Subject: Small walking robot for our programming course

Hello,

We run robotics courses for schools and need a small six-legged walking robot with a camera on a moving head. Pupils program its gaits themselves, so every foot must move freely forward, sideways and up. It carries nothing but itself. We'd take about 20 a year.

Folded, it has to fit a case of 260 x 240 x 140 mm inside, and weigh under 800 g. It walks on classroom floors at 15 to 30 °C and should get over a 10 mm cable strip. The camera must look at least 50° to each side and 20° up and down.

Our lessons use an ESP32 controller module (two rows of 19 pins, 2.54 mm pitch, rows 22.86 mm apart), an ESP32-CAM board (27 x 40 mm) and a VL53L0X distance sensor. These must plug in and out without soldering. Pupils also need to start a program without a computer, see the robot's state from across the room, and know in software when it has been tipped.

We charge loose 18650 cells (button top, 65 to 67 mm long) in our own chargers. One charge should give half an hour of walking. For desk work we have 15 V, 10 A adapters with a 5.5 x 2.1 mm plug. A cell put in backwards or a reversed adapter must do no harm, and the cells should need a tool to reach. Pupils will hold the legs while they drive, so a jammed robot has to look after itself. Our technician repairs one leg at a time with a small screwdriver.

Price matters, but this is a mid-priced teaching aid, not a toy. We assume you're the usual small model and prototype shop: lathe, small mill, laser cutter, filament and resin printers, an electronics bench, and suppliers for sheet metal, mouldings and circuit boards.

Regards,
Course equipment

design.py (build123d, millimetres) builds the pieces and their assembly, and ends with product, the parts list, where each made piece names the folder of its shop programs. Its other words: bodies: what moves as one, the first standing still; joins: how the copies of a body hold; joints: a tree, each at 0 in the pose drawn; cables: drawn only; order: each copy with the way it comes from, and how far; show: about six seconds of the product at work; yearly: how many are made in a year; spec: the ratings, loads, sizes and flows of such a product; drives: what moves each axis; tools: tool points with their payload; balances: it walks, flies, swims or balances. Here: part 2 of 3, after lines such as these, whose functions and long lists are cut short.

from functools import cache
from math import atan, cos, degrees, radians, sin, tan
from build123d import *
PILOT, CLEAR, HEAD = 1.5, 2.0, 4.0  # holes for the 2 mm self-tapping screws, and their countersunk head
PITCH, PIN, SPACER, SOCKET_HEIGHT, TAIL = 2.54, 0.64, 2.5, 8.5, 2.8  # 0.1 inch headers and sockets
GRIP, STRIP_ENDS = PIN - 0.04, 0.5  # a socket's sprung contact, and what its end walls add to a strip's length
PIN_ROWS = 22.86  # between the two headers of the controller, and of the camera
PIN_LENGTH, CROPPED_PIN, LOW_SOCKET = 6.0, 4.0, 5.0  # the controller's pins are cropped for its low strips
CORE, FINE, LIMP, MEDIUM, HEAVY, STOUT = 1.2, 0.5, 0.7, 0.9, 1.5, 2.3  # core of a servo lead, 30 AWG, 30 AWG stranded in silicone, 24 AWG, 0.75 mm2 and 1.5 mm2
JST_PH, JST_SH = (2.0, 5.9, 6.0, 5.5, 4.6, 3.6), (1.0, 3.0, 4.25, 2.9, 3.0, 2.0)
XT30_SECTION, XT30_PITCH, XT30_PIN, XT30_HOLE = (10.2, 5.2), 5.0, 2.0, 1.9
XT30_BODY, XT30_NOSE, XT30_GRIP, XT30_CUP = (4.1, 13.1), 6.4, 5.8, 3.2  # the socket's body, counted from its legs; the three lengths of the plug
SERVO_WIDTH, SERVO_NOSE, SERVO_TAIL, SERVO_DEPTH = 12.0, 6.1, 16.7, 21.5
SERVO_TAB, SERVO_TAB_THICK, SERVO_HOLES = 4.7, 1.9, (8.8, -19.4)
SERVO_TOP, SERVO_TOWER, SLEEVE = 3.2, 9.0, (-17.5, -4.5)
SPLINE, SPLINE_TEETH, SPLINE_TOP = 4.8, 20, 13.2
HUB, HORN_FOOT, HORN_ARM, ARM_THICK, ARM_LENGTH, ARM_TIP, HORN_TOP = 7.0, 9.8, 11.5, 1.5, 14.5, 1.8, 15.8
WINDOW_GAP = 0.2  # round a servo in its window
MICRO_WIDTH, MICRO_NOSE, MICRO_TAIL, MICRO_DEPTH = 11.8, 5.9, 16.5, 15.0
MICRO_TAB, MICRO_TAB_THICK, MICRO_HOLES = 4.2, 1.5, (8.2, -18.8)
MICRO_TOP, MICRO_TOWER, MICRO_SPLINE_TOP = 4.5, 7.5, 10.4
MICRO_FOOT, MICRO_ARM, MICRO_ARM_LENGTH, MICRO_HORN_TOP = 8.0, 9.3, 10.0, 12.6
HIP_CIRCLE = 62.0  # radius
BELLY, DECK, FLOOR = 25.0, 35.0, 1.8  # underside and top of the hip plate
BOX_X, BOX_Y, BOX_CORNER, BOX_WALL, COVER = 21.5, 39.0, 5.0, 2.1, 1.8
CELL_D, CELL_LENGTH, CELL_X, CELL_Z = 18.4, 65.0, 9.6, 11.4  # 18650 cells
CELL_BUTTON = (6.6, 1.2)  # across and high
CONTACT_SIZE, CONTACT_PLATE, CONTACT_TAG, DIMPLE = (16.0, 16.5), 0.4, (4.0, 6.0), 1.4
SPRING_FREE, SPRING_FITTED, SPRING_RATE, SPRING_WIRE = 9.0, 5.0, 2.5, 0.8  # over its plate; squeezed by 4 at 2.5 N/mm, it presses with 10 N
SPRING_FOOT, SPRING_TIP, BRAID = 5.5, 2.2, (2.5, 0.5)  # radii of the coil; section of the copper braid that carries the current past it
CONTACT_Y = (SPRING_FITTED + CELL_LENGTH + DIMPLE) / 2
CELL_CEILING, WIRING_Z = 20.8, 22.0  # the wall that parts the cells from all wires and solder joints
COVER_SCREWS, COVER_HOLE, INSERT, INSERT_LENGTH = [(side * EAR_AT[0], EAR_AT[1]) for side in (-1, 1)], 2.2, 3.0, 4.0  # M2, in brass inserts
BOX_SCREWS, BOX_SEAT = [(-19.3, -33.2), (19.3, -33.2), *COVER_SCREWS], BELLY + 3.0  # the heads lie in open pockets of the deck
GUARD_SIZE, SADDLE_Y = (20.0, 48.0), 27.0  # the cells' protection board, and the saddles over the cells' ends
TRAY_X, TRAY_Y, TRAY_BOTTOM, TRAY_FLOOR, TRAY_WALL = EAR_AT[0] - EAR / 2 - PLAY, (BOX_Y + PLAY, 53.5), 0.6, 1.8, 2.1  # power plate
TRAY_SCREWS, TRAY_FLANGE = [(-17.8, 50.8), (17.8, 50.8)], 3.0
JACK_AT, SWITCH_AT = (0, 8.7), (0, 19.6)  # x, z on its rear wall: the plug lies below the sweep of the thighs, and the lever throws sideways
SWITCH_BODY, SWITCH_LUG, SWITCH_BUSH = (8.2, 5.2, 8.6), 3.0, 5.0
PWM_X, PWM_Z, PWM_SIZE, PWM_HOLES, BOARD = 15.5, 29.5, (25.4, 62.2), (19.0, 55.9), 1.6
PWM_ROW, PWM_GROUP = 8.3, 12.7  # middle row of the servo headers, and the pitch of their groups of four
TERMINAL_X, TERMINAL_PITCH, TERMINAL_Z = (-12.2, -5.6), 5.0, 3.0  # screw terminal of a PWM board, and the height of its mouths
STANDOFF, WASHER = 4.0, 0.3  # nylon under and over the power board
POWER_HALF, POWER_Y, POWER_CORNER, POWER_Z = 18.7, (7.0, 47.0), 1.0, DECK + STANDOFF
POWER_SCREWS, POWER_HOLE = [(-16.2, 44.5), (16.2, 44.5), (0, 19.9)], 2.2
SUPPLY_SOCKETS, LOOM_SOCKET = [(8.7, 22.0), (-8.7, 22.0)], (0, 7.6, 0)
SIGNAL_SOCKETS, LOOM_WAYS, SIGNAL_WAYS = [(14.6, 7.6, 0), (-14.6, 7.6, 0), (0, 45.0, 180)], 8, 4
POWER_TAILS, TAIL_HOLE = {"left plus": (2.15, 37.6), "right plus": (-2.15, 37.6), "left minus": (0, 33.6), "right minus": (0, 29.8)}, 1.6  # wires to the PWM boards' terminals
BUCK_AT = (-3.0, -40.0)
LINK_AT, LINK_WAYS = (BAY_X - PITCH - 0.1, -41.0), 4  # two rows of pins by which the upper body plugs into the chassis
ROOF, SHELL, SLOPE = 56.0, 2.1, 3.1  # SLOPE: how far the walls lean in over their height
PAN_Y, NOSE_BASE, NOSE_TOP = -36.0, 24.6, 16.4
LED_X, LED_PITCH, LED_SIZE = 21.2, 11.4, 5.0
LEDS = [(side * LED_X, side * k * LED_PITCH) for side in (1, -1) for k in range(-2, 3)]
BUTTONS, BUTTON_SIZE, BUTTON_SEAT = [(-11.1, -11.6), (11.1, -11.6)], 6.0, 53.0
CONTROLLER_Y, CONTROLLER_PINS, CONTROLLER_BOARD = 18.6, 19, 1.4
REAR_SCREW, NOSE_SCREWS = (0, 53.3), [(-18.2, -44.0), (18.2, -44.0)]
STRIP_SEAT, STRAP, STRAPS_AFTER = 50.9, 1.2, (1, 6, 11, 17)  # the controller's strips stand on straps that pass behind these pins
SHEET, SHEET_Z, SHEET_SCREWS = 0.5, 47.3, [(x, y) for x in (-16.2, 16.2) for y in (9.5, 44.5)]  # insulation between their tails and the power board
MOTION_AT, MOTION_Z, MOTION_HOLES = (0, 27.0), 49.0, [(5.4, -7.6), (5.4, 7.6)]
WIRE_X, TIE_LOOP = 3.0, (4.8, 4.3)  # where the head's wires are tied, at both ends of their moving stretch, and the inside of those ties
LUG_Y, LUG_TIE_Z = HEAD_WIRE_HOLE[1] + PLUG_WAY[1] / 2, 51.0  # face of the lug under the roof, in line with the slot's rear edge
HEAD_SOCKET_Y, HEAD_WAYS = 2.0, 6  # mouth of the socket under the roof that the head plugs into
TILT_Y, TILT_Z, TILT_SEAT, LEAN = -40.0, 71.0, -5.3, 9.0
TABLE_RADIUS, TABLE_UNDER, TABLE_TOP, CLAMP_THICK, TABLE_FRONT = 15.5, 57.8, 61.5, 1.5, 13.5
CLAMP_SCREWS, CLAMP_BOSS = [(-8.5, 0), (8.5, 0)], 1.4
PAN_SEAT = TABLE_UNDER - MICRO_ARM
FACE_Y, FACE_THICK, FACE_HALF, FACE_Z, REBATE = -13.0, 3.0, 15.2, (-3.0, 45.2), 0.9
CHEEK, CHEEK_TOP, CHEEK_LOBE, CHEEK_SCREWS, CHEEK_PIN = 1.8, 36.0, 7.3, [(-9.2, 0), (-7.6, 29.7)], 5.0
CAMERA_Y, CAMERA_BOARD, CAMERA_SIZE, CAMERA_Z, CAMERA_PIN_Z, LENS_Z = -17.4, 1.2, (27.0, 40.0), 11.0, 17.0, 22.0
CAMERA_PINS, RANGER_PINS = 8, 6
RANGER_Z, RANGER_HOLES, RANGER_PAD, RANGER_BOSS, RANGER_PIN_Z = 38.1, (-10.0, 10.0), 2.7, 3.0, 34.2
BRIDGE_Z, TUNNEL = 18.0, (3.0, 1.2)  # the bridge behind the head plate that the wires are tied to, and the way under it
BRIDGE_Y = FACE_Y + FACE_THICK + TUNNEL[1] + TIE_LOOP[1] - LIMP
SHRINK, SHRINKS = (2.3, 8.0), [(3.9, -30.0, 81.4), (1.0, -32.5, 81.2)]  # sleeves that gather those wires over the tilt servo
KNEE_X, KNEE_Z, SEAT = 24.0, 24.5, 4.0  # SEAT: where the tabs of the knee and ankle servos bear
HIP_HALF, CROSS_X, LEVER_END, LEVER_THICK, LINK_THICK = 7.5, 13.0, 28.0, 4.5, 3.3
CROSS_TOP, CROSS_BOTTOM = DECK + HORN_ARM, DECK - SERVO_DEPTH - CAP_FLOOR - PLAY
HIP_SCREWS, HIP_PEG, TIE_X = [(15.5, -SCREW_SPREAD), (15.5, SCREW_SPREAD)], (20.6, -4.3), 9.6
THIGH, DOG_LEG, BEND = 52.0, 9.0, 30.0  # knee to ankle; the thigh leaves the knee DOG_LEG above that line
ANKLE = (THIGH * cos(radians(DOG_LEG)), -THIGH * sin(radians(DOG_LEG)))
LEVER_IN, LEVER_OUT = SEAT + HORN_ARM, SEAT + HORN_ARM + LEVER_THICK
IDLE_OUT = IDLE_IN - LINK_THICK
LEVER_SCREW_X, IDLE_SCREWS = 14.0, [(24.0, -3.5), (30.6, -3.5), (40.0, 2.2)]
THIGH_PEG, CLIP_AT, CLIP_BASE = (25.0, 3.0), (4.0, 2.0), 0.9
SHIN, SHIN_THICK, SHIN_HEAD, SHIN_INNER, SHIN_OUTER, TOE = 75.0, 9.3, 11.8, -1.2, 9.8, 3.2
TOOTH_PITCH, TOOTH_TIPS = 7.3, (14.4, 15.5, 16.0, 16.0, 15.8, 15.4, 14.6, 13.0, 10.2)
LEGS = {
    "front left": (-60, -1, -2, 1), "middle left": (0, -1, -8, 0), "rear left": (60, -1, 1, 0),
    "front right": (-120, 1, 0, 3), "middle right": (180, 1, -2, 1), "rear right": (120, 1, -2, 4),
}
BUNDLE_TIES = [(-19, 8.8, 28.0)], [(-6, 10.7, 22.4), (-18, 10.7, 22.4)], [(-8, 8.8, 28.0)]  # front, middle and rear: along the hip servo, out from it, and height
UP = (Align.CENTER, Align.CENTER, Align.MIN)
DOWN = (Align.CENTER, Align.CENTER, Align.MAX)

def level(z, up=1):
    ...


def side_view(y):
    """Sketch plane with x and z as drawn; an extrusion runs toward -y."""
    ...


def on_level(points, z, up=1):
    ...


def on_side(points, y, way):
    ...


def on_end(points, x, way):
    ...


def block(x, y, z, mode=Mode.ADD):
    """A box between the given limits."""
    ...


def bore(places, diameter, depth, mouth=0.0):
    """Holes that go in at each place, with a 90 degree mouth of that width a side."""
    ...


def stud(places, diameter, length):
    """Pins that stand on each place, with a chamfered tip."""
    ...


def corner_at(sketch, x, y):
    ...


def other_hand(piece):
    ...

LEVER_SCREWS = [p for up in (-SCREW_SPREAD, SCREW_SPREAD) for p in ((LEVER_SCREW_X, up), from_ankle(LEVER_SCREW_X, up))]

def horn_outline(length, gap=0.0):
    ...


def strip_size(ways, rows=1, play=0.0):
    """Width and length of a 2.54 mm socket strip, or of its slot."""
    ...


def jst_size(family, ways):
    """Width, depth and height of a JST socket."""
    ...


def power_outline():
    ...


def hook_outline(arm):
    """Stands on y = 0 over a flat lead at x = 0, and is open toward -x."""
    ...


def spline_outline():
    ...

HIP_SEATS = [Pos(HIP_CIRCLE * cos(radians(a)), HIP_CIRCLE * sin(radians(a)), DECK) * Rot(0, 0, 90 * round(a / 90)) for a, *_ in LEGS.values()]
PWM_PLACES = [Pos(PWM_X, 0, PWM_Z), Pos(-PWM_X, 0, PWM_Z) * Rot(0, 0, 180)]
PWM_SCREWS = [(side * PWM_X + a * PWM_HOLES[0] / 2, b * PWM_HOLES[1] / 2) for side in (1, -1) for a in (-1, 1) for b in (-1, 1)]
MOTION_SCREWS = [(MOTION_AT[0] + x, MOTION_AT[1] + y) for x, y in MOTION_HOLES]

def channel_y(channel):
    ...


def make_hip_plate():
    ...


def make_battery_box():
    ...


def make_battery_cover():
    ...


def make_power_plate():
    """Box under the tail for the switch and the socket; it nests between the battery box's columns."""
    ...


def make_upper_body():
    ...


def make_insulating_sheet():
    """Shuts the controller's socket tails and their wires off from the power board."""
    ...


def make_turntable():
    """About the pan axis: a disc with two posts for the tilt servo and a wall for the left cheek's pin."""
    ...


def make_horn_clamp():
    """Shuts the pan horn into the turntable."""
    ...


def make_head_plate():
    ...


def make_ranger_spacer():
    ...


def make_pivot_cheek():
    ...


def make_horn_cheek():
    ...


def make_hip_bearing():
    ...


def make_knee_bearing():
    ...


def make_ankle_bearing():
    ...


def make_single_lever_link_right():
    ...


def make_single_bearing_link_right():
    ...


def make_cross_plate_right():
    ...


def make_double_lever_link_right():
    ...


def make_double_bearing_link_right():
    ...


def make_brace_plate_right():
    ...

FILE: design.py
@cache
def make_lower_leg_right():
    back, toe = SEAT - SHIN_THICK, (SHIN_INNER + TOE, TOE - SHIN)
    window_top, window_bottom, window_side = SERVO_NOSE + WINDOW_GAP, -SERVO_TAIL - WINDOW_GAP, SERVO_WIDTH / 2 + WINDOW_GAP
    with BuildPart() as leg:
        with BuildSketch(side_view(SEAT)) as blade:
            with BuildLine():
                Polyline((SHIN_OUTER, -40), (SHIN_OUTER, SHIN_HEAD), (-5, SHIN_HEAD), (-5, window_top), (window_side, window_top), (window_side, window_bottom),
                         (-3.2, window_bottom), (-3.2, -21.4), (SHIN_INNER, -24), (SHIN_INNER, toe[1]))
                curve = TangentArc((SHIN_OUTER, -40), (toe[0] + TOE * cos(radians(17)), toe[1] - TOE * sin(radians(17))), tangent=(0, -1))
                ThreePointArc((SHIN_INNER, toe[1]), (toe[0], -SHIN), curve @ 1)
            make_face()
            fillet([corner_at(blade, SHIN_OUTER, SHIN_HEAD), corner_at(blade, -5, SHIN_HEAD)], 2.5)
        extrude(amount=SHIN_THICK)
        fillet(leg.faces().sort_by(Axis.Y)[-1].edges(), 0.9)
        chamfer(leg.faces().sort_by(Axis.Y)[0].edges(), 0.4)
        # Teeth along the back of the outer edge
        for k, tip in enumerate(TOOTH_TIPS):
            z, root = -2 - k * TOOTH_PITCH, SHIN_OUTER - (1.2 if k < 7 else 2.8)
            with BuildSketch(Plane.YZ.offset(root)):
                Polygon((back, z - 4.4), (back + 2.4, z - 4.4), (back + 3.3, z + 2.7), (back, z + 2.7), align=None)
            with BuildSketch(Plane.YZ.offset(tip)):
                Polygon((back, z - 0.6), (back + 1.6, z - 0.6), (back + 1.8, z + 0.6), (back, z + 0.6), align=None)
            loft()
        # A long slot, crossed by ribs
        with BuildSketch(side_view(SEAT)):
            with BuildLine():
                Polyline((2.2, -68), (2.2, -25), (6.8, -25), (6.8, -42))
                TangentArc((6.8, -42), (3.2, -68), tangent=(0, -1))
                Line((3.2, -68), (2.2, -68))
            make_face()
        extrude(amount=SHIN_THICK, mode=Mode.SUBTRACT)
        for k in range(5):
            z = -32 - k * TOOTH_PITCH
            block((1.5, 7), (back, SEAT - 1.2), (z - 0.7, z + 0.7))
        bore(on_side([(0, x) for x in SERVO_HOLES], SEAT, 1), PILOT, SHIN_THICK)
    return leg.part


@cache
def make_leg_clip():
    with BuildPart() as clip:
        block((-3, 3), (-4.8, 4.8), (0, CLIP_BASE))
        extrude(Plane.YZ * Pos(0, CLIP_BASE) * hook_outline(2.0), 3, (1, 0, 0), both=True)
    return clip.part


def make_single_lever_link_left():
    return other_hand(make_single_lever_link_right())


def make_single_bearing_link_left():
    return other_hand(make_single_bearing_link_right())


def make_cross_plate_left():
    return other_hand(make_cross_plate_right())


def make_double_lever_link_left():
    return other_hand(make_double_lever_link_right())


def make_double_bearing_link_left():
    return other_hand(make_double_bearing_link_right())


def make_brace_plate_left():
    return other_hand(make_brace_plate_right())


def make_lower_leg_left():
    return other_hand(make_lower_leg_right())


def make_power_board():
    with BuildPart() as board:
        with BuildSketch():
            add(power_outline())
            with Locations(*POWER_SCREWS):
                Circle(POWER_HOLE / 2, mode=Mode.SUBTRACT)
            with Locations(*SUPPLY_SOCKETS), GridLocations(XT30_PITCH, 0, 2, 1):
                Circle(XT30_HOLE / 2, mode=Mode.SUBTRACT)
            with Locations(*POWER_TAILS.values()):
                Circle(TAIL_HOLE / 2, mode=Mode.SUBTRACT)
        extrude(amount=BOARD)
    return board.part


# Bought pieces

def servo_case(width, nose, tail, depth, tab, tab_thick, holes, top, tower):
    with BuildPart() as case:
        with BuildSketch(level(-depth)):
            with Locations(((nose - tail) / 2, 0)):
                RectangleRounded(nose + tail, width, 0.8)
        extrude(amount=depth + top)
        with BuildSketch():
            with Locations(((nose - tail) / 2, 0)):
                RectangleRounded(nose + tail + 2 * tab, width, 1.0 if tab > MICRO_TAB else 3.5)
            with Locations(*[(x, 0) for x in holes]):
                Circle(1.1, mode=Mode.SUBTRACT)
            with Locations((holes[0] + 2, 0), (holes[1] - 2, 0)):
                Rectangle(4, 1.1, mode=Mode.SUBTRACT)
        extrude(amount=tab_thick)
        stud(on_level([(0, 0)], top), width - 0.2, tower - top)
        stud(on_level([(-6.5, 0)], top), 5.2, min(tower - top - 0.5, 3.4))
        bore(on_level([(0, 0)], tower), SPLINE + 0.1, 4)
    return case.part


def make_leg_servo():
    with BuildPart() as case:
        add(servo_case(SERVO_WIDTH, SERVO_NOSE, SERVO_TAIL, SERVO_DEPTH, SERVO_TAB, SERVO_TAB_THICK, SERVO_HOLES, SERVO_TOP, SERVO_TOWER))
        add(make_leg_servo_middle(), mode=Mode.SUBTRACT)
        # A step round the top of the tower, and the four sunk screws of the base
        with BuildSketch(level(SERVO_TOWER)):
            Circle(SERVO_WIDTH / 2)
            Circle(4.6, mode=Mode.SUBTRACT)
        extrude(amount=-1, mode=Mode.SUBTRACT)
        heads = [(x, y) for x in (SERVO_NOSE - 2, 2 - SERVO_TAIL) for y in (2 - SERVO_WIDTH / 2, SERVO_WIDTH / 2 - 2)]
        bore(on_level(heads, -SERVO_DEPTH, -1), 2.8, 1)
        stud(on_level(heads, 1 - SERVO_DEPTH, -1), 2.2, 0.8)
    return case.part


@cache
def make_leg_servo_middle():
    """The aluminium section of the case, round the motor."""
    with BuildPart() as middle:
        with BuildSketch(level(SLEEVE[0])):
            with Locations(((SERVO_NOSE - SERVO_TAIL) / 2, 0)):
                RectangleRounded(SERVO_NOSE + SERVO_TAIL, SERVO_WIDTH, 0.8)
                Rectangle(SERVO_NOSE + SERVO_TAIL - 2, SERVO_WIDTH - 2, mode=Mode.SUBTRACT)
        extrude(amount=SLEEVE[1] - SLEEVE[0])
    return middle.part


def make_head_servo():
    with BuildPart() as case:
        add(servo_case(MICRO_WIDTH, MICRO_NOSE, MICRO_TAIL, MICRO_DEPTH, MICRO_TAB, MICRO_TAB_THICK, MICRO_HOLES, MICRO_TOP, MICRO_TOWER))
        # Bevelled corners, and the seams between the three sections of the case
        with BuildSketch(Plane.XZ):
            with Locations((MICRO_NOSE, -MICRO_DEPTH), (-MICRO_TAIL, -MICRO_DEPTH), (-MICRO_TAIL, MICRO_TOP)):
                RegularPolygon(1.6, 4)
        extrude(amount=MICRO_WIDTH, both=True, mode=Mode.SUBTRACT)
        for z in (4 - MICRO_DEPTH, -0.6):
            with BuildSketch(level(z)):
                with Locations(((MICRO_NOSE - MICRO_TAIL) / 2, 0)):
                    Rectangle(MICRO_NOSE + MICRO_TAIL + 1, MICRO_WIDTH + 1)
                    RectangleRounded(MICRO_NOSE + MICRO_TAIL - 0.4, MICRO_WIDTH - 0.4, 0.6, mode=Mode.SUBTRACT)
            extrude(amount=0.2, mode=Mode.SUBTRACT)
    return case.part


def servo_output(tower, foot, top):
    with BuildPart() as shaft:
        with Locations((0, 0, tower - 4)):
            Cylinder(SPLINE / 2, foot - tower + 4, align=UP)
        extrude(level(foot) * spline_outline(), top - foot)
        bore(on_level([(0, 0)], top), 2.0, 5.5)
    return shaft.part


def servo_horn(foot, spline_top, arm, length, top):
    with BuildPart() as horn:
        with Locations((0, 0, foot)):
            Cylinder(HUB / 2, top - foot, align=UP)
        extrude(level(arm) * horn_outline(length), ARM_THICK)
        extrude(level(foot) * spline_outline(), spline_top - foot, mode=Mode.SUBTRACT)
        bore(on_level([(0, 0)], top), 4.4, top - spline_top - 1)
        bore(on_level([(0, 0)], top), 2.2, top - spline_top)
    return horn.part


def cross_recess(z):
    with Locations((0, 0, z)):
        Box(2.2, 0.5, 0.7, align=DOWN, mode=Mode.SUBTRACT)
        Box(0.5, 2.2, 0.7, align=DOWN, mode=Mode.SUBTRACT)


def make_screw(length, head, point=1.6):
    """A 2 mm cross-head screw: head is the diameter of a pan head, or 0 for a countersunk one."""
    top = [(head / 2, 0), (head / 2, 0.9), (1.3, 1.6), (0, 1.6)] if head else [(1, -1), (HEAD / 2, 0), (0, 0)]
    tip = [(0, -length), (0.2, -length), (1, point - length)] if point else [(0, -length), (0.8, -length), (1, 0.2 - length)]
    with BuildPart() as screw:
        with BuildSketch(Plane.XZ):
            Polygon(*tip, *([(1, 0)] if head else []), *top, align=None)
        revolve(axis=Axis.Z)
        cross_recess(top[-1][1])
    return screw.part


def make_socket_strip(ways, rows=1, height=SOCKET_HEIGHT, pins=PIN_LENGTH):
    """Its mouth is at z = 0, and it runs along y."""
    with BuildPart() as strip:
        Box(*strip_size(ways, rows), height, align=DOWN)
        with GridLocations(PITCH, PITCH, rows, ways):
            Box(PIN, PIN, height + TAIL, align=DOWN)
            Box(GRIP, GRIP, pins + 0.3, align=DOWN, mode=Mode.SUBTRACT)
            Cone(0.2, 0.8, 0.6, align=DOWN, mode=Mode.SUBTRACT)
    return strip.part


def jst_nose(family, ways, play=0.0):
    """Section of a JST plug in x and z: its rib lets it in one way only."""
    pitch, *_ = family
    height = jst_size(family, ways)[2]
    with BuildSketch() as section:
        with Locations((0, 0.45 * height)):
            Rectangle((ways + 0.6) * pitch + play, 0.6 * height + play)
        with Locations((0, 0.8 * height)):
            Rectangle(2 * pitch + play, 0.1 * height + play)
    return section.sketch


def jst_pins(family, ways, y, way):
    pitch, *_ = family
    return on_side([((k - (ways - 1) / 2) * pitch, 0.45 * jst_size(family, ways)[2]) for k in range(ways)], y, way)


def make_jst_socket(family, ways):
    """It lies on z = 0, with its mouth at y = 0 toward -y."""
    pitch, *_, inside, _ = family
    with BuildPart() as socket:
        Box(*jst_size(family, ways), align=(Align.CENTER, Align.MIN, Align.MIN))
        extrude(side_view(inside) * jst_nose(family, ways, 0.1), inside, mode=Mode.SUBTRACT)
        with Locations(*jst_pins(family, ways, inside, -1)):
            Box(0.3 * pitch, 0.3 * pitch, inside - 1, align=UP)
    return socket.part


def make_jst_plug(family, ways):
    pitch, *_, inside, outside = family
    with BuildPart() as plug:
        extrude(side_view(inside) * jst_nose(family, ways), inside + outside)
        extrude(side_view(1 - outside) * jst_nose(family, ways, 0.6), 1)  # flange to pull it by
        with Locations(*jst_pins(family, ways, inside, 1)):
            Box(0.3 * pitch - 0.04, 0.3 * pitch - 0.04, inside - 0.7, align=DOWN, mode=Mode.SUBTRACT)
    return plug.part


def xt30_section(inset):
    """In x and z, with its middle over x = 0: it is bevelled on the side of its minus pole."""
    with BuildSketch() as section:
        Rectangle(XT30_SECTION[0] - 2 * inset, XT30_SECTION[1] - 2 * inset)
        chamfer(section.vertices().group_by(Axis.X)[-1], 1.2 - inset / 2)
        chamfer(section.vertices().group_by(Axis.X)[0], 0.5)
    return Pos(0, XT30_SECTION[1] / 2) * section.sketch


XT30_POLES = [(side * XT30_PITCH / 2, XT30_SECTION[1] / 2) for side in (-1, 1)]  # plus, minus


def make_supply_socket():
    """XT30PW-M: it lies on z = 0, its legs go through the board at y = 0, and its mouth is toward +y."""
    back, mouth = XT30_BODY
    with BuildPart() as socket:
        extrude(side_view(mouth) * xt30_section(0), mouth - back)
        extrude(side_view(mouth) * xt30_section(0.6), XT30_NOSE, mode=Mode.SUBTRACT)
        stud(on_side(XT30_POLES, mouth - XT30_NOSE, 1), XT30_PIN, XT30_NOSE - 1)
        for x, z in XT30_POLES:
            with BuildLine(Plane.YZ.offset(x)):
                leg = FilletPolyline((back, z), (0, z), (0, -BOARD - 0.8), radius=1.5)
            with BuildSketch(side_view(back)):
                with Locations((x, z)):
                    Circle(XT30_HOLE / 2 - 0.1)
            sweep(path=leg)
    return socket.part


def make_supply_plug():
    """XT30U-F, with shrink sleeves over its solder cups."""
    mouth = XT30_BODY[1]
    with BuildPart() as plug:
        extrude(side_view(mouth) * xt30_section(0.7), XT30_NOSE)
        extrude(side_view(mouth + XT30_GRIP) * xt30_section(0.1), XT30_GRIP)
        stud(on_side(XT30_POLES, mouth + XT30_GRIP, 1), 3.2, XT30_CUP)
        bore(on_side(XT30_POLES, mouth - XT30_NOSE, -1), XT30_PIN - 0.04, XT30_NOSE - 0.5)
    return plug.part


def make_body_header():
    with BuildPart() as strip:
        Box(SPACER + PITCH, LINK_WAYS * PITCH, SPACER, align=DOWN)
        with GridLocations(PITCH, PITCH, 2, LINK_WAYS):
            Box(PIN, PIN, PIN_LENGTH, align=UP)
            Box(PIN, PIN, SPACER + TAIL, align=DOWN)
    return strip.part


def header(places, ways, board, pins=PIN_LENGTH):
    """Pin headers under a board whose underside is at z = 0."""
    with Locations(*places):
        Box(SPACER, ways * PITCH, SPACER, align=DOWN)
        with GridLocations(0, PITCH, 1, ways):
            Box(PIN, PIN, SPACER + pins, align=DOWN)
            with Locations((0, 0, board)):
                Cone(0.85, 0.3, 1.0, align=UP)


def make_controller():
    top = CONTROLLER_BOARD
    with BuildPart() as board:
        Box(25.4, CONTROLLER_PINS * PITCH, top, align=UP)
        header([(side * PIN_ROWS / 2, 0) for side in (-1, 1)], CONTROLLER_PINS, top, CROPPED_PIN)
        block((-9, 9), (-24.1, 1.4), (top, top + 0.8))  # radio module
        with Locations((0, -8.4, top)), GridLocations(18, 1.27, 2, 14):
            Box(1.2, 0.8, 0.4, align=UP)  # its solder pads
        with Locations((0, 1.4, top)), GridLocations(1.27, 0, 10, 1):
            Box(0.8, 1.2, 0.4, align=UP)
        block((-5, -1.5), (2.8, 9.3), (top, top + 1.6))  # regulator, with its tab and legs
        block((-7.2, -5), (4.5, 7.6), (top, top + 0.5))
        with Locations((-0.6, 6, top)), GridLocations(0, 2.3, 1, 3):
            Box(1.8, 0.7, 0.5, align=UP)
        with Locations(*on_level([(-7, 11.5), (-7, 15.3)], top)):
            Box(2.8, 1.3, 1.0, align=UP)  # transistors
        with Locations(*on_level([(7.2, 7), (7.2, 11), (7.2, 14.6), (4.8, 11.5), (4.8, 15), (-4, 11.8), (-4, 14.4), (-4, 17)], top)):
            Box(0.9, 1.7, 0.6, align=UP)  # lamp, resistors and capacitors
        block((1, 3.8), (3.8, 7.5), (top, top + 1.9))  # capacitor
        block((-2.5, 2.5), (11.6, 16.6), (top, top + 0.9))  # USB bridge
        with Locations((-7.4, 21, top), (7.4, 21, top)):
            Box(3, 4, 1.5, align=UP)
            Cylinder(0.8, 2.1, align=UP)
    return board.part


def make_controller_shield():
    with BuildPart() as shield:
        block((-7.9, 7.9), (-17.3, 0.3), (CONTROLLER_BOARD + 0.8, CONTROLLER_BOARD + 3.1))
        bore(on_level([(6.2, -1.6)], CONTROLLER_BOARD + 3.1), 1.1, 0.6)  # vent
    return shield.part


def make_controller_port():
    with BuildPart() as port:
        with BuildSketch(side_view(25.2)):
            with Locations((0, CONTROLLER_BOARD + 1.3)):
                RectangleRounded(7.5, 2.6, 0.6)
        extrude(amount=5.8)
        block((-3.4, 3.4), (21, 25.2), (CONTROLLER_BOARD + 0.4, CONTROLLER_BOARD + 2.2), Mode.SUBTRACT)
        with Locations(*on_level([(-2.3, 23.2), (2.3, 23.2)], CONTROLLER_BOARD + 2.6)):
            Box(0.8, 1.6, 0.6, align=DOWN, mode=Mode.SUBTRACT)  # for the plug's latches
    return port.part


def make_camera_board():
    """Its back is at z = 0, its top edge toward +y."""
    with BuildPart() as board:
        with BuildSketch():
            RectangleRounded(*CAMERA_SIZE, 2.5)
        extrude(amount=CAMERA_BOARD)
        header([(side * PIN_ROWS / 2, CAMERA_PIN_Z - CAMERA_Z) for side in (-1, 1)], CAMERA_PINS, CAMERA_BOARD)
        block((-9, 9), (-19.5, 5), (-0.8, 0))  # radio module
        block((-7.9, 7.9), (-13, 4), (-3, -0.8))
        with Locations((-7, -2, CAMERA_BOARD), (6, -2, CAMERA_BOARD), (8.5, -1, CAMERA_BOARD), (-10.8, -10, CAMERA_BOARD), (-5, -11.5, CAMERA_BOARD), (-2.5, -11.5, CAMERA_BOARD), (2, -11.5, CAMERA_BOARD)):
            Box(1.6, 2.4, 0.8, align=UP)
        with Locations((0, 11, CAMERA_BOARD)), GridLocations(16.2, 10.6, 2, 2):
            Box(1.2, 1.8, 0.5, align=UP)  # soldered feet of the card holder
    return board.part


def camera_part(x, y, height, *cuts):
    """Card holder, cable connector and flash on the front of the camera board, with the slots and steps in their tops."""
    top = CAMERA_BOARD + height
    with BuildPart() as part:
        block(x, y, (CAMERA_BOARD, top))
        for cut in cuts:
            block(*cut, (top - 0.4, top), Mode.SUBTRACT)
    return part.part


def make_camera_lens():
    seat = CAMERA_BOARD + 1.8
    with BuildPart() as lens:
        with Locations((0, LENS_Z - CAMERA_Z, seat)):
            Box(8.5, 8.5, 2.3, align=UP)
            Cylinder(4, 4.3, align=UP)
        stud(on_level([(0, LENS_Z - CAMERA_Z)], seat), 7, 6.3)
        bore(on_level([(0, LENS_Z - CAMERA_Z)], seat + 6.3), 2.2, 1, 0.7)
    return lens.part


def make_camera_ribbon():
    with BuildPart() as ribbon:
        block((-3.2, 3.2), (-4.5, LENS_Z - CAMERA_Z - 4.25), (CAMERA_BOARD + 1.8, CAMERA_BOARD + 2.2))
    return ribbon.part


def make_ranger():
    with BuildPart() as board:
        with BuildSketch():
            Rectangle(15, 10.7)
            SlotCenterToCenter(RANGER_HOLES[1] - RANGER_HOLES[0], 5.2)
            with Locations(*[(x, 0) for x in RANGER_HOLES]):
                Circle(1.2, mode=Mode.SUBTRACT)
            with Locations((6.1, 4.0)):
                Circle(0.45, mode=Mode.SUBTRACT)  # test hole
        extrude(amount=BOARD)
        header([Pos(0, RANGER_PIN_Z - RANGER_Z) * Rot(0, 0, 90)], RANGER_PINS, BOARD)
    return board.part


def make_ranger_sensor():
    with BuildPart() as chip:
        block((-2.2, 2.2), (0.2, 2.6), (BOARD, BOARD + 1))
        bore(on_level([(-1.4, 1.4), (1.4, 1.4)], BOARD + 1), 0.6, 0.3)
    return chip.part


def make_pwm_board():
    with BuildPart() as board:
        with BuildSketch():
            RectangleRounded(*PWM_SIZE, 3)
            with GridLocations(*PWM_HOLES, 2, 2):
                Circle(1.25, mode=Mode.SUBTRACT)
        extrude(amount=BOARD)
        with Locations((PWM_ROW, 0, BOARD)):
            with GridLocations(0, PWM_GROUP, 1, 4):
                Box(3 * PITCH, 4 * PITCH, SPACER, align=UP)
                with GridLocations(PITCH, PITCH, 3, 4):
                    Box(PIN, PIN, SPACER + PIN_LENGTH, align=UP)
        block(TERMINAL_X, (-TERMINAL_PITCH, TERMINAL_PITCH), (BOARD, BOARD + 8.5))  # screw terminal, with its mouths and screw wells
        poles = -TERMINAL_PITCH / 2, TERMINAL_PITCH / 2
        bore(on_end([(y, BOARD + TERMINAL_Z) for y in poles], TERMINAL_X[0], -1), 2.6, 1.5)
        bore(on_level([(sum(TERMINAL_X) / 2, y) for y in poles], BOARD + 8.5), 3.4, 1.5)
        block((-3.6, 0.8), (-4.9, 4.9), (BOARD, BOARD + 1.1))  # driver
    return board.part


def make_servo_plug():
    with BuildPart() as plug:
        Box(3 * PITCH, SPACER, 14, align=UP)
        chamfer(plug.edges().filter_by(Axis.Z).group_by(Axis.Y)[0], 0.5)
        with GridLocations(PITCH, 0, 3, 1):
            Box(GRIP, GRIP, 6.3, align=UP, mode=Mode.SUBTRACT)
    return plug.part


def make_step_down_module():
    with BuildPart() as module:
        Box(17, 11, 1.2, align=UP)
        block((-1, 5), (-3, 3), (1.2, 3.8))  # choke
        block((-6, -2), (-2.5, 2.5), (1.2, 2.8))  # regulator
    return module.part


def make_nylon_ring(outside, height):
    with BuildPart() as ring:
        Cylinder(outside / 2, height, align=UP)
        Cylinder(1.1, height, align=UP, mode=Mode.SUBTRACT)
    return ring.part


def make_protection_board():
    with BuildPart() as board:
        Box(*GUARD_SIZE, 1.0, align=UP)
        with GridLocations(6.4, 8, 2, 3):
            Box(4.4, 5, 2.4, align=UP)
    return board.part


def make_motion_sensor():
    with BuildPart() as board:
        with BuildSketch():
            RectangleRounded(16, 21, 1)
            with Locations(*MOTION_HOLES):
                Circle(1.25, mode=Mode.SUBTRACT)
        extrude(amount=BOARD)
        Box(4, 4, 1, align=DOWN)
    return board.part


def make_led():
    with BuildPart() as led:
        Box(LED_SIZE, LED_SIZE, 1.6, align=UP)
        bore(on_level([(0, 0)], 1.6), 3.4, 0.3, 0.3)
    return led.part


def make_button():
    with BuildPart() as button:
        Box(BUTTON_SIZE, BUTTON_SIZE, 3.2, align=UP)
        stud(on_level([(0, 0)], 3.2), 3.4, 4.6)
        with GridLocations(4.5, 4.5, 2, 2):
            Cylinder(0.5, 3.9, align=UP)
            Box(0.7, 0.4, 3.2, align=DOWN)
    return button.part


def make_button_cover():
    """The steel plate that the button's four studs hold."""
    with BuildPart() as cover:
        with BuildSketch(level(3.2)):
            Rectangle(BUTTON_SIZE, BUTTON_SIZE)
            Circle(1.8, mode=Mode.SUBTRACT)
            with GridLocations(4.5, 4.5, 2, 2):
                Circle(0.5, mode=Mode.SUBTRACT)
        extrude(amount=0.3)
    return cover.part


def make_switch():
    """Its body bears behind a panel at z = 0. The lever throws along x, one way for the cells and the other for the adapter, and stands at off."""
    with BuildPart() as switch:
        Box(*SWITCH_BODY, align=DOWN)
        with Locations((0, 0, -SWITCH_BODY[2])), GridLocations(PITCH, 0, 3, 1):
            Box(0.5, 1.5, SWITCH_LUG, align=DOWN)
        Cylinder(SWITCH_BUSH / 2, 5.6, align=UP)
        with Locations((0, 0, 3)):
            Cone(0.9, 1.2, 7.0, align=UP)
            with Locations((0, 0, 7.0)):
                Sphere(1.1)
    return switch.part


def make_jack():
    """Panel socket for a 5.5 x 2.1 mm plug."""
    with BuildPart() as jack:
        Cylinder(5, 2, align=UP)
        Cylinder(4, 8, align=DOWN)
        Cylinder(3.25, 13, align=DOWN)
        bore(on_level([(0, 0)], 2), 5.7, 9.5)
        with Locations((0, 0, -7.5)):
            Cylinder(1, 8, align=UP)
    return jack.part


def make_panel_nut(bore_size):
    with BuildPart() as nut:
        with BuildSketch():
            RegularPolygon(bore_size / 2 + 1, 6, major_radius=False)
            Circle(bore_size / 2, mode=Mode.SUBTRACT)
        extrude(amount=2)
    return nut.part


def make_cell():
    with BuildPart() as cell:
        Cylinder(CELL_D / 2, CELL_LENGTH - CELL_BUTTON[1], align=UP)
        chamfer(cell.edges().filter_by(GeomType.CIRCLE), 0.4)
        Cylinder(CELL_BUTTON[0] / 2, CELL_LENGTH, align=UP)
    return cell.part


def contact_plate():
    """With a solder tag, which is bent over to lie on the box's ceiling."""
    half, top = CONTACT_TAG[0] / 2, WIRING_Z - CELL_Z
    Box(*CONTACT_SIZE, CONTACT_PLATE, align=UP)
    block((-half, half), (0, top), (0, CONTACT_PLATE))
    block((-half, half), (top, top + CONTACT_PLATE), (0, CONTACT_TAG[1]))


def make_plus_contact():
    with BuildPart() as contact:
        contact_plate()
        with Locations((0, 0, CONTACT_PLATE)):
            Cone(3.0, 2.0, DIMPLE - CONTACT_PLATE, align=UP)
        Cone(2.8, 1.8, DIMPLE - CONTACT_PLATE, align=UP, mode=Mode.SUBTRACT)
    return contact.part


def make_spring_contact():
    """A conical spring of three turns on its plate, squeezed from SPRING_FREE to its fitted height."""
    rise = SPRING_FITTED - SPRING_WIRE / 2 - CONTACT_PLATE - 0.15
    with BuildPart() as contact:
        with BuildLine():
            path = Helix(rise / 3, rise, SPRING_FOOT, (0, 0, CONTACT_PLATE + 0.15), cone_angle=-degrees(atan((SPRING_FOOT - SPRING_TIP) / rise)))
        with BuildSketch(Plane(path @ 0, z_dir=path % 0)):
            Circle(SPRING_WIRE / 2 - 0.02)
        sweep(is_frenet=True)
        with Locations((0, 0, SPRING_FITTED)):
            Cylinder(SPRING_TIP + SPRING_WIRE / 2, SPRING_WIRE, align=DOWN)  # the closed last turns
        contact_plate()
    return contact.part


def make_spring_braid():
    """Folded inside the spring, and soldered to its plate and its tip; it is long enough for the spring to open fully."""
    width, thick = BRAID
    low, high = CONTACT_PLATE, SPRING_FITTED - SPRING_WIRE
    with BuildPart() as braid:
        block((-1.0, 3.0), (-width / 2, width / 2), (low, low + thick))
        with BuildSketch(Plane.XZ):
            with BuildLine():
                Polyline((2.7, low + thick), (2.4, 1.4), (-2.4, 1.9), (-2.4, 2.5), (0.7, 3.2), (0.7, high - thick))
            trace(line_width=thick)
        extrude(amount=width / 2, both=True)
        block((-1.0, 1.0), (-width / 2, width / 2), (high - thick, high))
    return braid.part


def make_shrink_sleeve():
    with BuildPart() as sleeve:
        Cylinder(SHRINK[0] / 2, SHRINK[1])
        Cylinder(SHRINK[0] / 2 - 0.3, SHRINK[1], mode=Mode.SUBTRACT)
    return sleeve.part


def make_insert():
    with BuildPart() as insert:
        Cylinder(INSERT / 2, INSERT_LENGTH, align=DOWN)
        bore(on_level([(0, 0)], 0), 2.0, INSERT_LENGTH)
    return insert.part


def make_cable_tie(width, height, radius):
    """A 2.5 mm tie along x, drawn tight round a section of that size, with its head toward -y."""
    with BuildPart() as tie:
        with BuildSketch(Plane.YZ):
            RectangleRounded(width + 1.4, height + 1.4, radius + 0.7)
            RectangleRounded(width, height, radius, mode=Mode.SUBTRACT)
        extrude(amount=1.25, both=True)
        with BuildSketch(side_view(-width / 2 - 0.3)):
            RectangleRounded(4.4, 4.0, 0.8)
        extrude(amount=3.2)
        block((-1.4, 1.4), (-width / 2 - 2.7, -width / 2 - 1.1), (-2, 2), Mode.SUBTRACT)
    return tie.part


def make_twist_tie(width, height, radius):
    """A strip of coated wire round a section of that size; its twisted ends are bent up flat on the side toward -y."""
    out = -width / 2 - 2.1
    with BuildPart() as tie:
        with BuildSketch(Plane.YZ):
            RectangleRounded(width + 1.4, height + 1.4, radius + 0.7)
            RectangleRounded(width, height, radius, mode=Mode.SUBTRACT)
        extrude(amount=1.25, both=True)
        block((-1.1, 1.1), (out, -width / 2 - 0.3), (-1.9, -0.7))
        for k in range(8):
            with Locations(Pos(0, out, 0.8 * k - 1.5) * Rot(0, 0, 45 * k)):
                Box(2.2, 1.2, 0.8)
    return tie.part

# Where everything stands

class Leg:
    """The places of one leg's links, servos and screws, and the names of their copies."""

    def __init__(self, index, name):
        direction, self.side, self.swing, self.drop = LEGS[name]
        self.index, self.name, self.hand = index, name, "right" if self.side > 0 else "left"
        self.open_side = self.side if index % 3 == 2 else -self.side  # of the hip servo's window, along the servo's y
        self.hip = Rot(0, 0, direction) * Pos(HIP_CIRCLE, 0, 0) * Rot(0, 0, self.swing)
        self.thigh = self.hip * Pos(KNEE_X, 0, KNEE_Z) * Rot(0, self.drop - 90, 0)
        self.shin = self.thigh * Pos(ANKLE[0], 0, ANKLE[1]) * Rot(0, 90 - self.drop, 0)
        self.servos = [HIP_SEATS[index], self.hip * self.seat((KNEE_X, KNEE_Z), -90), self.shin * self.seat((0, 0), 90)]
        self.horns = [self.hip * Pos(0, 0, DECK), self.thigh * self.seat((0, 0), 0), self.thigh * self.seat(ANKLE, 180 - BEND)]
        self.tab_screws = [servo * Pos(x, 0, SERVO_TAB_THICK) for servo in self.servos for x in SERVO_HOLES]
        self.link_screws = [self.hip * p for p in on_level(HIP_SCREWS, CROSS_TOP + LEVER_THICK) + on_level(HIP_SCREWS, CROSS_BOTTOM - LINK_THICK, -1)]
        self.link_screws += [self.thigh * p for p in on_side(LEVER_SCREWS, self.side * LEVER_OUT, self.side) + on_side(IDLE_SCREWS, self.side * IDLE_OUT, -self.side)]
        self.clip = self.thigh * on_side([CLIP_AT], self.side * IDLE_OUT, -self.side)[0]
        self.tie = self.hip * Pos(TIE_X, -0.7 * self.side, CROSS_TOP + LEVER_THICK / 2) * Rot(0, 0, 90 - 90 * self.side)

    def seat(self, at, turn):
        return Plane((at[0], self.side * SEAT, at[1]), (cos(radians(turn)), 0, sin(radians(turn))), (0, self.side, 0)).location

    def bundle_ties(self):
        """On the leads, along the open side of the hip servo."""
        spots = BUNDLE_TIES[self.index % 3]
        return [self.servos[0] * Pos(x, self.open_side * y, z - DECK) * Rot(0, 0, 90 + 90 * self.open_side) for x, y, z in spots]

    def copy(self, piece):
        return f"{piece}-{self.index + 1}"

    def handed(self, piece):
        return f"{piece} {self.hand}-{self.index % 3 + 1}"

    def at_joint(self, joint, *pieces):
        return [f"{piece}-{3 * self.index + joint + 1}" for piece in pieces]

    def tabs(self, joint):
        return [f"Tab screw-{6 * self.index + 2 * joint + k}" for k in (1, 2)]

    def screws(self, first, last):
        return [f"Link screw-{len(self.link_screws) * self.index + k}" for k in range(first, last + 1)]

    def way(self, x, y, z):
        """A direction of the hip link, given as for a right leg."""
        return list(Plane(self.hip).from_local_coords((x, self.side * y, z)) - self.hip.position)


legs = [Leg(index, name) for index, name in enumerate(LEGS)]
left, right = legs[:3], legs[3:]
PAN = Pos(0, PAN_Y, 0)
HEAD_PLACE = Pos(0, TILT_Y, TILT_Z) * Rot(-LEAN, 0, 0)
HEAD_SERVOS = [Pos(0, PAN_Y, PAN_SEAT) * Rot(0, 0, -90), Plane((TILT_SEAT, TILT_Y, TILT_Z), (0, -1, 0), (-1, 0, 0)).location]
HEAD_HORNS = [Pos(0, PAN_Y, PAN_SEAT) * Rot(0, 0, 90), HEAD_PLACE * Plane((TILT_SEAT, 0, 0), (0, 0, 1), (-1, 0, 0)).location]
CAMERA = HEAD_PLACE * on_side([(0, CAMERA_Z)], CAMERA_Y + CAMERA_BOARD, -1)[0]
RANGER = HEAD_PLACE * on_side([(0, RANGER_Z)], FACE_Y - RANGER_PAD, -1)[0]
CONTROLLER = Pos(0, CONTROLLER_Y, STRIP_SEAT + LOW_SOCKET + SPACER)
SUPPLY_PLACES = on_level(SUPPLY_SOCKETS, POWER_Z + BOARD)
LOOM_PLACE, *SIGNAL_PLACES = [Pos(x, y, POWER_Z + BOARD) * Rot(0, 0, turn) for x, y, turn in (LOOM_SOCKET, *SIGNAL_SOCKETS)]
HEAD_SOCKET = Pos(WIRE_X, HEAD_SOCKET_Y, ROOF - SHELL) * Rot(0, 180, 0)
WIRE_TIES = [place * Plane((WIRE_X, y, z), (0, 0, 1), (0, 1, 0)).location
             for place, y, z in ((Location(), LUG_Y - CORE - LIMP + TIE_LOOP[1] / 2, LUG_TIE_Z), (HEAD_PLACE, BRIDGE_Y + LIMP - TIE_LOOP[1] / 2, BRIDGE_Z))]
CELL_FOOT = CONTACT_Y - SPRING_FITTED  # the spring's end of a cell
CELL_PLACES = on_side([(-CELL_X, CELL_Z)], -CELL_FOOT, 1) + on_side([(CELL_X, CELL_Z)], CELL_FOOT, -1)
# PWM channels of the hip, knee and ankle of each leg, then of pan and tilt: board, channel
CHANNELS = [(0, c) for c in (4, 5, 6, 8, 9, 10, 12, 13, 14)] + [(1, c) for c in (11, 10, 9, 7, 6, 5, 3, 2, 1)] + [(0, 0), (1, 15)]
PLUGS = [PWM_PLACES[board] * Pos(PWM_ROW, channel_y(channel), BOARD + SPACER) for board, channel in CHANNELS]


def contact_place(x, way):
    return Plane((x, way * CONTACT_Y, CELL_Z), (way, 0, 0), (0, -way, 0)).location


if __name__ == "__main__":
    servo, middle, output = make_leg_servo(), make_leg_servo_middle(), servo_output(SERVO_TOWER, HORN_FOOT, SPLINE_TOP)
    horn = servo_horn(HORN_FOOT, SPLINE_TOP, HORN_ARM, ARM_LENGTH, HORN_TOP)
    head_servo, head_output = make_head_servo(), servo_output(MICRO_TOWER, MICRO_FOOT, MICRO_SPLINE_TOP)
    head_horn = servo_horn(MICRO_FOOT, MICRO_SPLINE_TOP, MICRO_ARM, MICRO_ARM_LENGTH, MICRO_HORN_TOP)
    horn_screw, pan_10, pan_6 = make_screw(5, 4.0, 0), make_screw(10, 3.8), make_screw(6, 3.8)
    flat_10, flat_6, cover_screw, insert = make_screw(10, 0, 2.4), make_screw(6, 0, 2.4), make_screw(6, 0, 0), make_insert()
    pan_12, board_spacer, board_washer = make_screw(12, 3.8), make_nylon_ring(4.0, STANDOFF), make_nylon_ring(5.0, WASHER)
    hip_lever_left, hip_idle_left, cross_left = make_single_lever_link_left(), make_single_bearing_link_left(), make_cross_plate_left()
    lever_left, idle_left, brace_left, shin_left = make_double_lever_link_left(), make_double_bearing_link_left(), make_brace_plate_left(), make_lower_leg_left()
    pwm, plug, led, button, button_cover, cell = make_pwm_board(), make_servo_plug(), make_led(), make_button(), make_button_cover(), make_cell()
    long_strip, camera_strip = make_socket_strip(CONTROLLER_PINS, 1, LOW_SOCKET, CROPPED_PIN), make_socket_strip(CAMERA_PINS)
    plus_contact, spring_contact, braid, sleeve = make_plus_contact(), make_spring_contact(), make_spring_braid(), make_shrink_sleeve()
    supply_socket, supply_plug, signal_socket, signal_plug = make_supply_socket(), make_supply_plug(), make_jst_socket(JST_SH, SIGNAL_WAYS), make_jst_plug(JST_SH, SIGNAL_WAYS)
    lever_tie, bundle_tie, wire_tie = make_twist_tie(2 * HIP_HALF + 1.4, LEVER_THICK, 0.3), make_twist_tie(2.8, 3.8, 0.6), make_cable_tie(*TIE_LOOP, 0.1)
    assembly = Compound(children=[
        make_hip_plate(),  # Hip plate-1
        make_battery_box(),  # Battery box-1
        make_battery_cover(),  # Battery cover-1
        make_power_plate(),  # Power plate-1
        make_upper_body(),  # Upper body-1
        Pos(0, 0, POWER_Z) * make_power_board(),  # Power board-1
        Pos(0, 0, SHEET_Z - SHEET) * make_insulating_sheet(),  # Insulating sheet-1
        PAN * make_turntable(),  # Turntable-1
        PAN * make_horn_clamp(),  # Horn clamp-1
        HEAD_PLACE * make_head_plate(),  # Head plate-1
        HEAD_PLACE * make_ranger_spacer(),  # Ranger spacer-1
        HEAD_PLACE * make_pivot_cheek(),  # Pivot cheek-1
        HEAD_PLACE * make_horn_cheek(),  # Horn cheek-1
        *[leg.hip * hip_lever_left for leg in left],  # Single lever link left
        *[leg.hip * make_single_lever_link_right() for leg in right],  # Single lever link right
        *[leg.hip * hip_idle_left for leg in left],  # Single bearing link left
        *[leg.hip * make_single_bearing_link_right() for leg in right],  # Single bearing link right
        *[leg.hip * cross_left for leg in left],  # Cross plate left
        *[leg.hip * make_cross_plate_right() for leg in right],  # Cross plate right
        *[leg.thigh * lever_left for leg in left],  # Double lever link left
        *[leg.thigh * make_double_lever_link_right() for leg in right],  # Double lever link right
        *[leg.thigh * idle_left for leg in left],  # Double bearing link left
        *[leg.thigh * make_double_bearing_link_right() for leg in right],  # Double bearing link right
        *[leg.thigh * brace_left for leg in left],  # Brace plate left
        *[leg.thigh * make_brace_plate_right() for leg in right],  # Brace plate right
        *[leg.shin * shin_left for leg in left],  # Lower leg left
        *[leg.shin * make_lower_leg_right() for leg in right],  # Lower leg right
        *[leg.servos[0] * make_hip_bearing() for leg in legs],  # Hip bearing
        *[leg.servos[1] * make_knee_bearing() for leg in legs],  # Knee bearing
        *[leg.servos[2] * make_ankle_bearing() for leg in legs],  # Ankle bearing
        *[leg.clip * make_leg_clip() for leg in legs],  # Leg clip
        *[place * servo for leg in legs for place in leg.servos],  # Leg servo
        *[place * middle for leg in legs for place in leg.servos],  # Leg servo middle
        *[place * output for leg in legs for place in leg.horns],  # Leg servo output
        *[place * horn for leg in legs for place in leg.horns],  # Leg horn
        *[place * Pos(0, 0, SPLINE_TOP + 1) * horn_screw for leg in legs for place in leg.horns],  # Horn screw
        *[place * pan_10 for leg in legs for place in leg.tab_screws],  # Tab screw
        *[place * flat_10 for leg in legs for place in leg.link_screws],  # Link screw
        *[leg.tie * lever_tie for leg in legs],  # Lever tie
        *[place * bundle_tie for leg in legs for place in leg.bundle_ties()],  # Bundle tie
        *[place * head_servo for place in HEAD_SERVOS],  # Head servo
        *[place * head_output for place in HEAD_HORNS],  # Head servo output
        *[place * head_horn for place in HEAD_HORNS],  # Head horn
        *[place * Pos(0, 0, MICRO_SPLINE_TOP + 1) * horn_screw for place in HEAD_HORNS],  # Horn screw
        *[HEAD_SERVOS[0] * Pos(x, 0, 0) * Rot(180, 0, 0) * pan_6 for x in MICRO_HOLES],  # Head servo screw
        *[HEAD_SERVOS[1] * Pos(x, 0, MICRO_TAB_THICK) * pan_6 for x in MICRO_HOLES],  # Head servo screw
        *[PAN * place * flat_6 for place in on_level(CLAMP_SCREWS, TABLE_UNDER - CLAMP_THICK, -1)],  # Clamp screw
        *[HEAD_PLACE * place * flat_6 for side in (-1, 1) for place in on_end(CHEEK_SCREWS, side * FACE_HALF, side)],  # Cheek screw
        CAMERA * make_camera_board(),  # Camera board-1
        CAMERA * camera_part((-7.4, 7.4), (3.5, 18.6), 1.8, ((-6.4, -5.6), (12, 17)), ((-5.6, -4.6), (12, 12.8)), ((6.2, 7.4), (4.5, 8))),  # Camera card holder-1
        CAMERA * camera_part((-8.2, 8.2), (-8.5, -4.5), 2.2, ((-7.4, 7.4), (-6.9, -6.5)), *[((k - 0.2, k + 0.2), (-7.5, -6.9)) for k in range(-6, 7)]),  # Camera connector-1
        CAMERA * camera_part((9.8, 12.8), (-11.4, -8.4), 0.9),  # Camera flash-1
        CAMERA * make_camera_lens(),  # Camera lens-1
        CAMERA * make_camera_ribbon(),  # Camera ribbon-1
        *[CAMERA * Pos(side * PIN_ROWS / 2, CAMERA_PIN_Z - CAMERA_Z, -SPACER) * camera_strip for side in (-1, 1)],  # Camera socket
        RANGER * make_ranger(),  # Ranger-1
        RANGER * make_ranger_sensor(),  # Ranger sensor-1
        RANGER * Pos(0, RANGER_PIN_Z - RANGER_Z, -SPACER) * Rot(0, 0, 90) * make_socket_strip(RANGER_PINS),  # Ranger socket-1
        *[RANGER * Pos(x, 0, BOARD) * pan_10 for x in RANGER_HOLES],  # Ranger screw
        CONTROLLER * make_controller(),  # Controller-1
        CONTROLLER * make_controller_shield(),  # Controller shield-1
        CONTROLLER * make_controller_port(),  # Controller port-1
        *[CONTROLLER * Pos(side * PIN_ROWS / 2, 0, -SPACER) * long_strip for side in (-1, 1)],  # Controller socket
        *[place * led for place in on_level(LEDS, ROOF - SHELL)],  # LED
        *[place * button for place in on_level(BUTTONS, BUTTON_SEAT)],  # Button
        *[place * button_cover for place in on_level(BUTTONS, BUTTON_SEAT)],  # Button cover
        Pos(*MOTION_AT, MOTION_Z) * make_motion_sensor(),  # Motion sensor-1
        *[place * pan_6 for place in on_level(MOTION_SCREWS, MOTION_Z, -1)],  # Board screw
        *[place * pan_6 for place in on_level(SHEET_SCREWS, SHEET_Z - SHEET, -1)],  # Sheet screw
        *[place * board_spacer for place in on_level(POWER_SCREWS, DECK)],  # Board spacer
        *[place * board_washer for place in on_level(POWER_SCREWS, POWER_Z + BOARD)],  # Board washer
        *[place * pan_12 for place in on_level(POWER_SCREWS, POWER_Z + BOARD + WASHER)],  # Spacer screw
        *[place * supply_socket for place in SUPPLY_PLACES],  # Supply socket
        *[place * supply_plug for place in SUPPLY_PLACES],  # Supply plug
        LOOM_PLACE * make_jst_socket(JST_PH, LOOM_WAYS),  # Loom socket-1
        LOOM_PLACE * make_jst_plug(JST_PH, LOOM_WAYS),  # Loom plug-1
        *[place * signal_socket for place in SIGNAL_PLACES],  # Signal socket
        *[place * signal_plug for place in SIGNAL_PLACES],  # Signal plug
        HEAD_SOCKET * make_jst_socket(JST_SH, HEAD_WAYS),  # Head socket-1
        HEAD_SOCKET * make_jst_plug(JST_SH, HEAD_WAYS),  # Head plug-1
        *[place * wire_tie for place in WIRE_TIES],  # Wire tie
        *[Pos(at) * Rot(90, 0, 0) * sleeve for at in SHRINKS],  # Shrink sleeve
        Pos(*LINK_AT, DECK) * make_body_header(),  # Body header-1
        Pos(*LINK_AT, DECK) * Rot(180, 0, 0) * make_socket_strip(LINK_WAYS, 2),  # Body socket-1
        Pos(0, 0, WIRING_Z) * make_protection_board(),  # Protection board-1
        *[place * pwm for place in PWM_PLACES],  # PWM board
        *[place * pan_6 for place in on_level(PWM_SCREWS, PWM_Z + BOARD)],  # PWM screw
        *[place * plug for place in PLUGS],  # Servo plug
        Pos(*BUCK_AT, BELLY + FLOOR) * make_step_down_module(),  # Step-down module-1
        on_side([SWITCH_AT], TRAY_Y[1] - TRAY_WALL, 1)[0] * make_switch(),  # Power switch-1
        on_side([SWITCH_AT], TRAY_Y[1], 1)[0] * make_panel_nut(SWITCH_BUSH),  # Switch nut-1
        on_side([JACK_AT], TRAY_Y[1], 1)[0] * make_jack(),  # DC socket-1
        on_side([JACK_AT], TRAY_Y[1] - TRAY_WALL, -1)[0] * make_panel_nut(8),  # Socket nut-1
        *[place * cell for place in CELL_PLACES],  # Cell
        *[contact_place(-way * CELL_X, way) * plus_contact for way in (1, -1)],  # Plus contact
        *[contact_place(way * CELL_X, way) * spring_contact for way in (-1, 1)],  # Spring contact
        *[contact_place(way * CELL_X, way) * braid for way in (-1, 1)],  # Spring braid
        *[place * flat_10 for place in on_level(BOX_SCREWS, BOX_SEAT)],  # Box screw
        *[place * insert for place in on_level(COVER_SCREWS, COVER, -1)],  # Cover insert
        *[place * cover_screw for place in on_level(COVER_SCREWS, 0, -1)],  # Cover screw
        *[place * pan_10 for place in on_level(TRAY_SCREWS, BELLY - TRAY_FLANGE, -1) + on_level(NOSE_SCREWS, BELLY, -1) + on_level([REAR_SCREW], DECK + 3)],  # Body screw
    ])


def copies(piece, first, last):
    return [f"{piece}-{k}" for k in range(first, last + 1)]


def put(names, way, travel=20):
    return {"put": [names] if isinstance(names, str) else names, "from": list(way), "travel": travel}


def bought(name, finish, grams, material="plastic", **more):
    return {"bought": name, "finish": finish, "grams": grams, "material": material, **more}


def thread(d, pitch, top, length, male=False):
    return [{"male": male, "d": d, "pitch": pitch, "from": [0, 0, top], "to": [0, 0, top - length]}]


# The stall currents follow from torque and speed at 6 V, with gears of 70%: 0.34 N m x 13.1 rad/s / 6 V / 0.7 = 1.06 A in a leg servo
LEG_SERVO = "digital metal-gear micro servo MG92B, 5 to 6.6 V, 0.34 N m, 1.06 A stall"
HEAD_SERVO = "nylon-gear sub-micro servo SG51R, 5 V, 0.06 N m, 0.4 A stall"
ESP32, ESP32_CAM = "ESP32 controller module NodeMCU-32S, 5 V 1 W", "camera module ESP32-CAM with OV2640, 5 V 1 W"
VL53L0X, TACTILE = "laser ranger module VL53L0X, 3.3 V 0.06 W", "tactile button 6 x 6, 12 V 0.05 A"
HANDED = ["Single lever link", "Single bearing link", "Cross plate", "Double lever link", "Double bearing link", "Brace plate", "Lower leg"]
PRINTED = ["Hip plate", "Battery box", "Battery cover", "Power plate", "Upper body", "Turntable", "Horn clamp", "Head plate", "Ranger spacer", "Pivot cheek",
           "Horn cheek", "Hip bearing", "Knee bearing", "Ankle bearing", "Leg clip", *[f"{name} {hand}" for name in HANDED for hand in ("left", "right")]]
pieces = {name: {"folder": name.lower().replace(" ", "_"), "material": "PLA", "finish": "white plastic"} for name in PRINTED}
pieces |= {
    "Power board": {"folder": "power_board", "material": "FR4", "finish": "green plastic"},
    "Insulating sheet": {"folder": "insulating_sheet", "material": "PET", "finish": "white plastic"},
    "Leg servo": bought(LEG_SERVO, "black plastic", 10.2),
    "Leg servo middle": bought(LEG_SERVO, "#1450b4 paint", 2.2, "aluminium"),
    "Leg servo output": bought(LEG_SERVO, "steel", 1.2, "steel", threads=thread(2, 0.4, SPLINE_TOP, 5.5)),
    "Leg horn": bought("single-arm horn, 20-tooth spline, 16 mm", "black plastic", 0.3, "PA6"),
    "Head servo": bought(HEAD_SERVO, "#16206e plastic", 5.6),
    "Head servo output": bought(HEAD_SERVO, "white plastic", 0.2, "PA6", threads=thread(2, 0.4, MICRO_SPLINE_TOP, 5.5)),
    "Head horn": bought("single-arm horn, 20-tooth spline, 12 mm", "white plastic", 0.2, "PA6"),
    "Horn screw": {"bought": "ISO7045 M2x5"},  # with a locking patch
    **{name: {"bought": "TAPPING 2x10"} for name in ("Tab screw", "Ranger screw", "Body screw")},
    "Spacer screw": {"bought": "TAPPING 2x12"},
    **{name: {"bought": "TAPPING 2x6"} for name in ("Head servo screw", "Board screw", "PWM screw", "Sheet screw")},
    **{name: {"bought": "WOOD 2x10"} for name in ("Link screw", "Box screw")},
    **{name: {"bought": "WOOD 2x6"} for name in ("Cheek screw", "Clamp screw")},
    "Wire tie": bought("cable tie 2.5 x 100", "white plastic", 0.15, "PA6", flexible=True),
    "Lever tie": bought("twist tie 2.5 x 100, plastic-coated wire", "white plastic", 0.15, flexible=True),
    "Shrink sleeve": bought("heat-shrink sleeve 3.2 x 8", "black plastic", 0.02, flexible=True),
    "Bundle tie": bought("twist tie 2.5 x 100, plastic-coated wire, orange", "#f04614 plastic", 0.1, flexible=True),
    "Controller": bought(ESP32, "black plastic", 7.5, "FR4"),
    "Controller shield": bought(ESP32, "steel", 1.0, "steel"),
    "Controller port": bought(ESP32, "steel", 0.3, "steel"),
    "Controller socket": bought("low-profile socket strip 1 x 19, 2.54 mm, 5 mm high", "black plastic", 0.9),
    "Camera board": bought(ESP32_CAM, "black plastic", 6.0, "FR4"),
    "Camera card holder": bought(ESP32_CAM, "steel", 0.5, "steel"),
    "Camera connector": bought(ESP32_CAM, "white plastic", 0.2),
    "Camera flash": bought(ESP32_CAM, "#f0e070 plastic", 0.05),
    "Camera lens": bought(ESP32_CAM, "black plastic", 0.6),
    "Camera ribbon": bought(ESP32_CAM, "#b4500f plastic", 0.05),
    "Camera socket": bought("socket strip 1 x 8, 2.54 mm", "black plastic", 0.6),
    "Ranger": bought(VL53L0X, "#7a1a66 plastic", 1.1, "FR4"),
    "Ranger sensor": bought(VL53L0X, "black plastic", 0.05),
    "Ranger socket": bought("socket strip 1 x 6, 2.54 mm", "black plastic", 0.4),
    "Motion sensor": bought("motion sensor module MPU6050, 3.3 V 0.02 W", "#1c4fa0 plastic", 1.5, "FR4"),
    "PWM board": bought("16-channel PWM servo driver module PCA9685, 3.3 V logic, 5 mm screw terminal of 13 A", "#1c4fa0 plastic", 9.0, "FR4"),  # the second gets a link over its A0 pads
    "Servo plug": bought("3-way servo plug, 2.54 mm, 3 A", "black plastic", 0.3),  # brown core outward
    "Body header": bought("pin header 2 x 4, 2.54 mm, 3 A", "black plastic", 0.4),
    "Body socket": bought("socket strip 2 x 4, 2.54 mm, 3 A", "black plastic", 0.6),
    "Supply socket": bought("board connector XT30PW-M, 15 A, 30 A for a minute", "#e8b020 plastic", 1.4, "PA6"),
    "Supply plug": bought("cable connector XT30U-F, 15 A, 30 A for a minute", "#e8b020 plastic", 1.0, "PA6"),
    "Loom socket": bought("JST PH socket S8B-PH-SM4-TB, 8 ways, 2 A", "white plastic", 0.7, "PA6"),
    "Loom plug": bought("JST PH plug PHR-8, 8 ways, 2 A", "white plastic", 0.4, "PA6"),
    "Signal socket": bought("JST SH socket SM04B-SRSS-TB, 4 ways, 1 A", "white plastic", 0.1, "PA6"),
    "Signal plug": bought("JST SH plug SHR-04V-S, 4 ways, 1 A", "white plastic", 0.05, "PA6"),
    "Head socket": bought("in-line socket for JST SH, 6 ways, 1 A", "white plastic", 0.15, "PA6"),
    "Head plug": bought("JST SH plug SHR-06V-S, 6 ways, 1 A", "white plastic", 0.07, "PA6"),
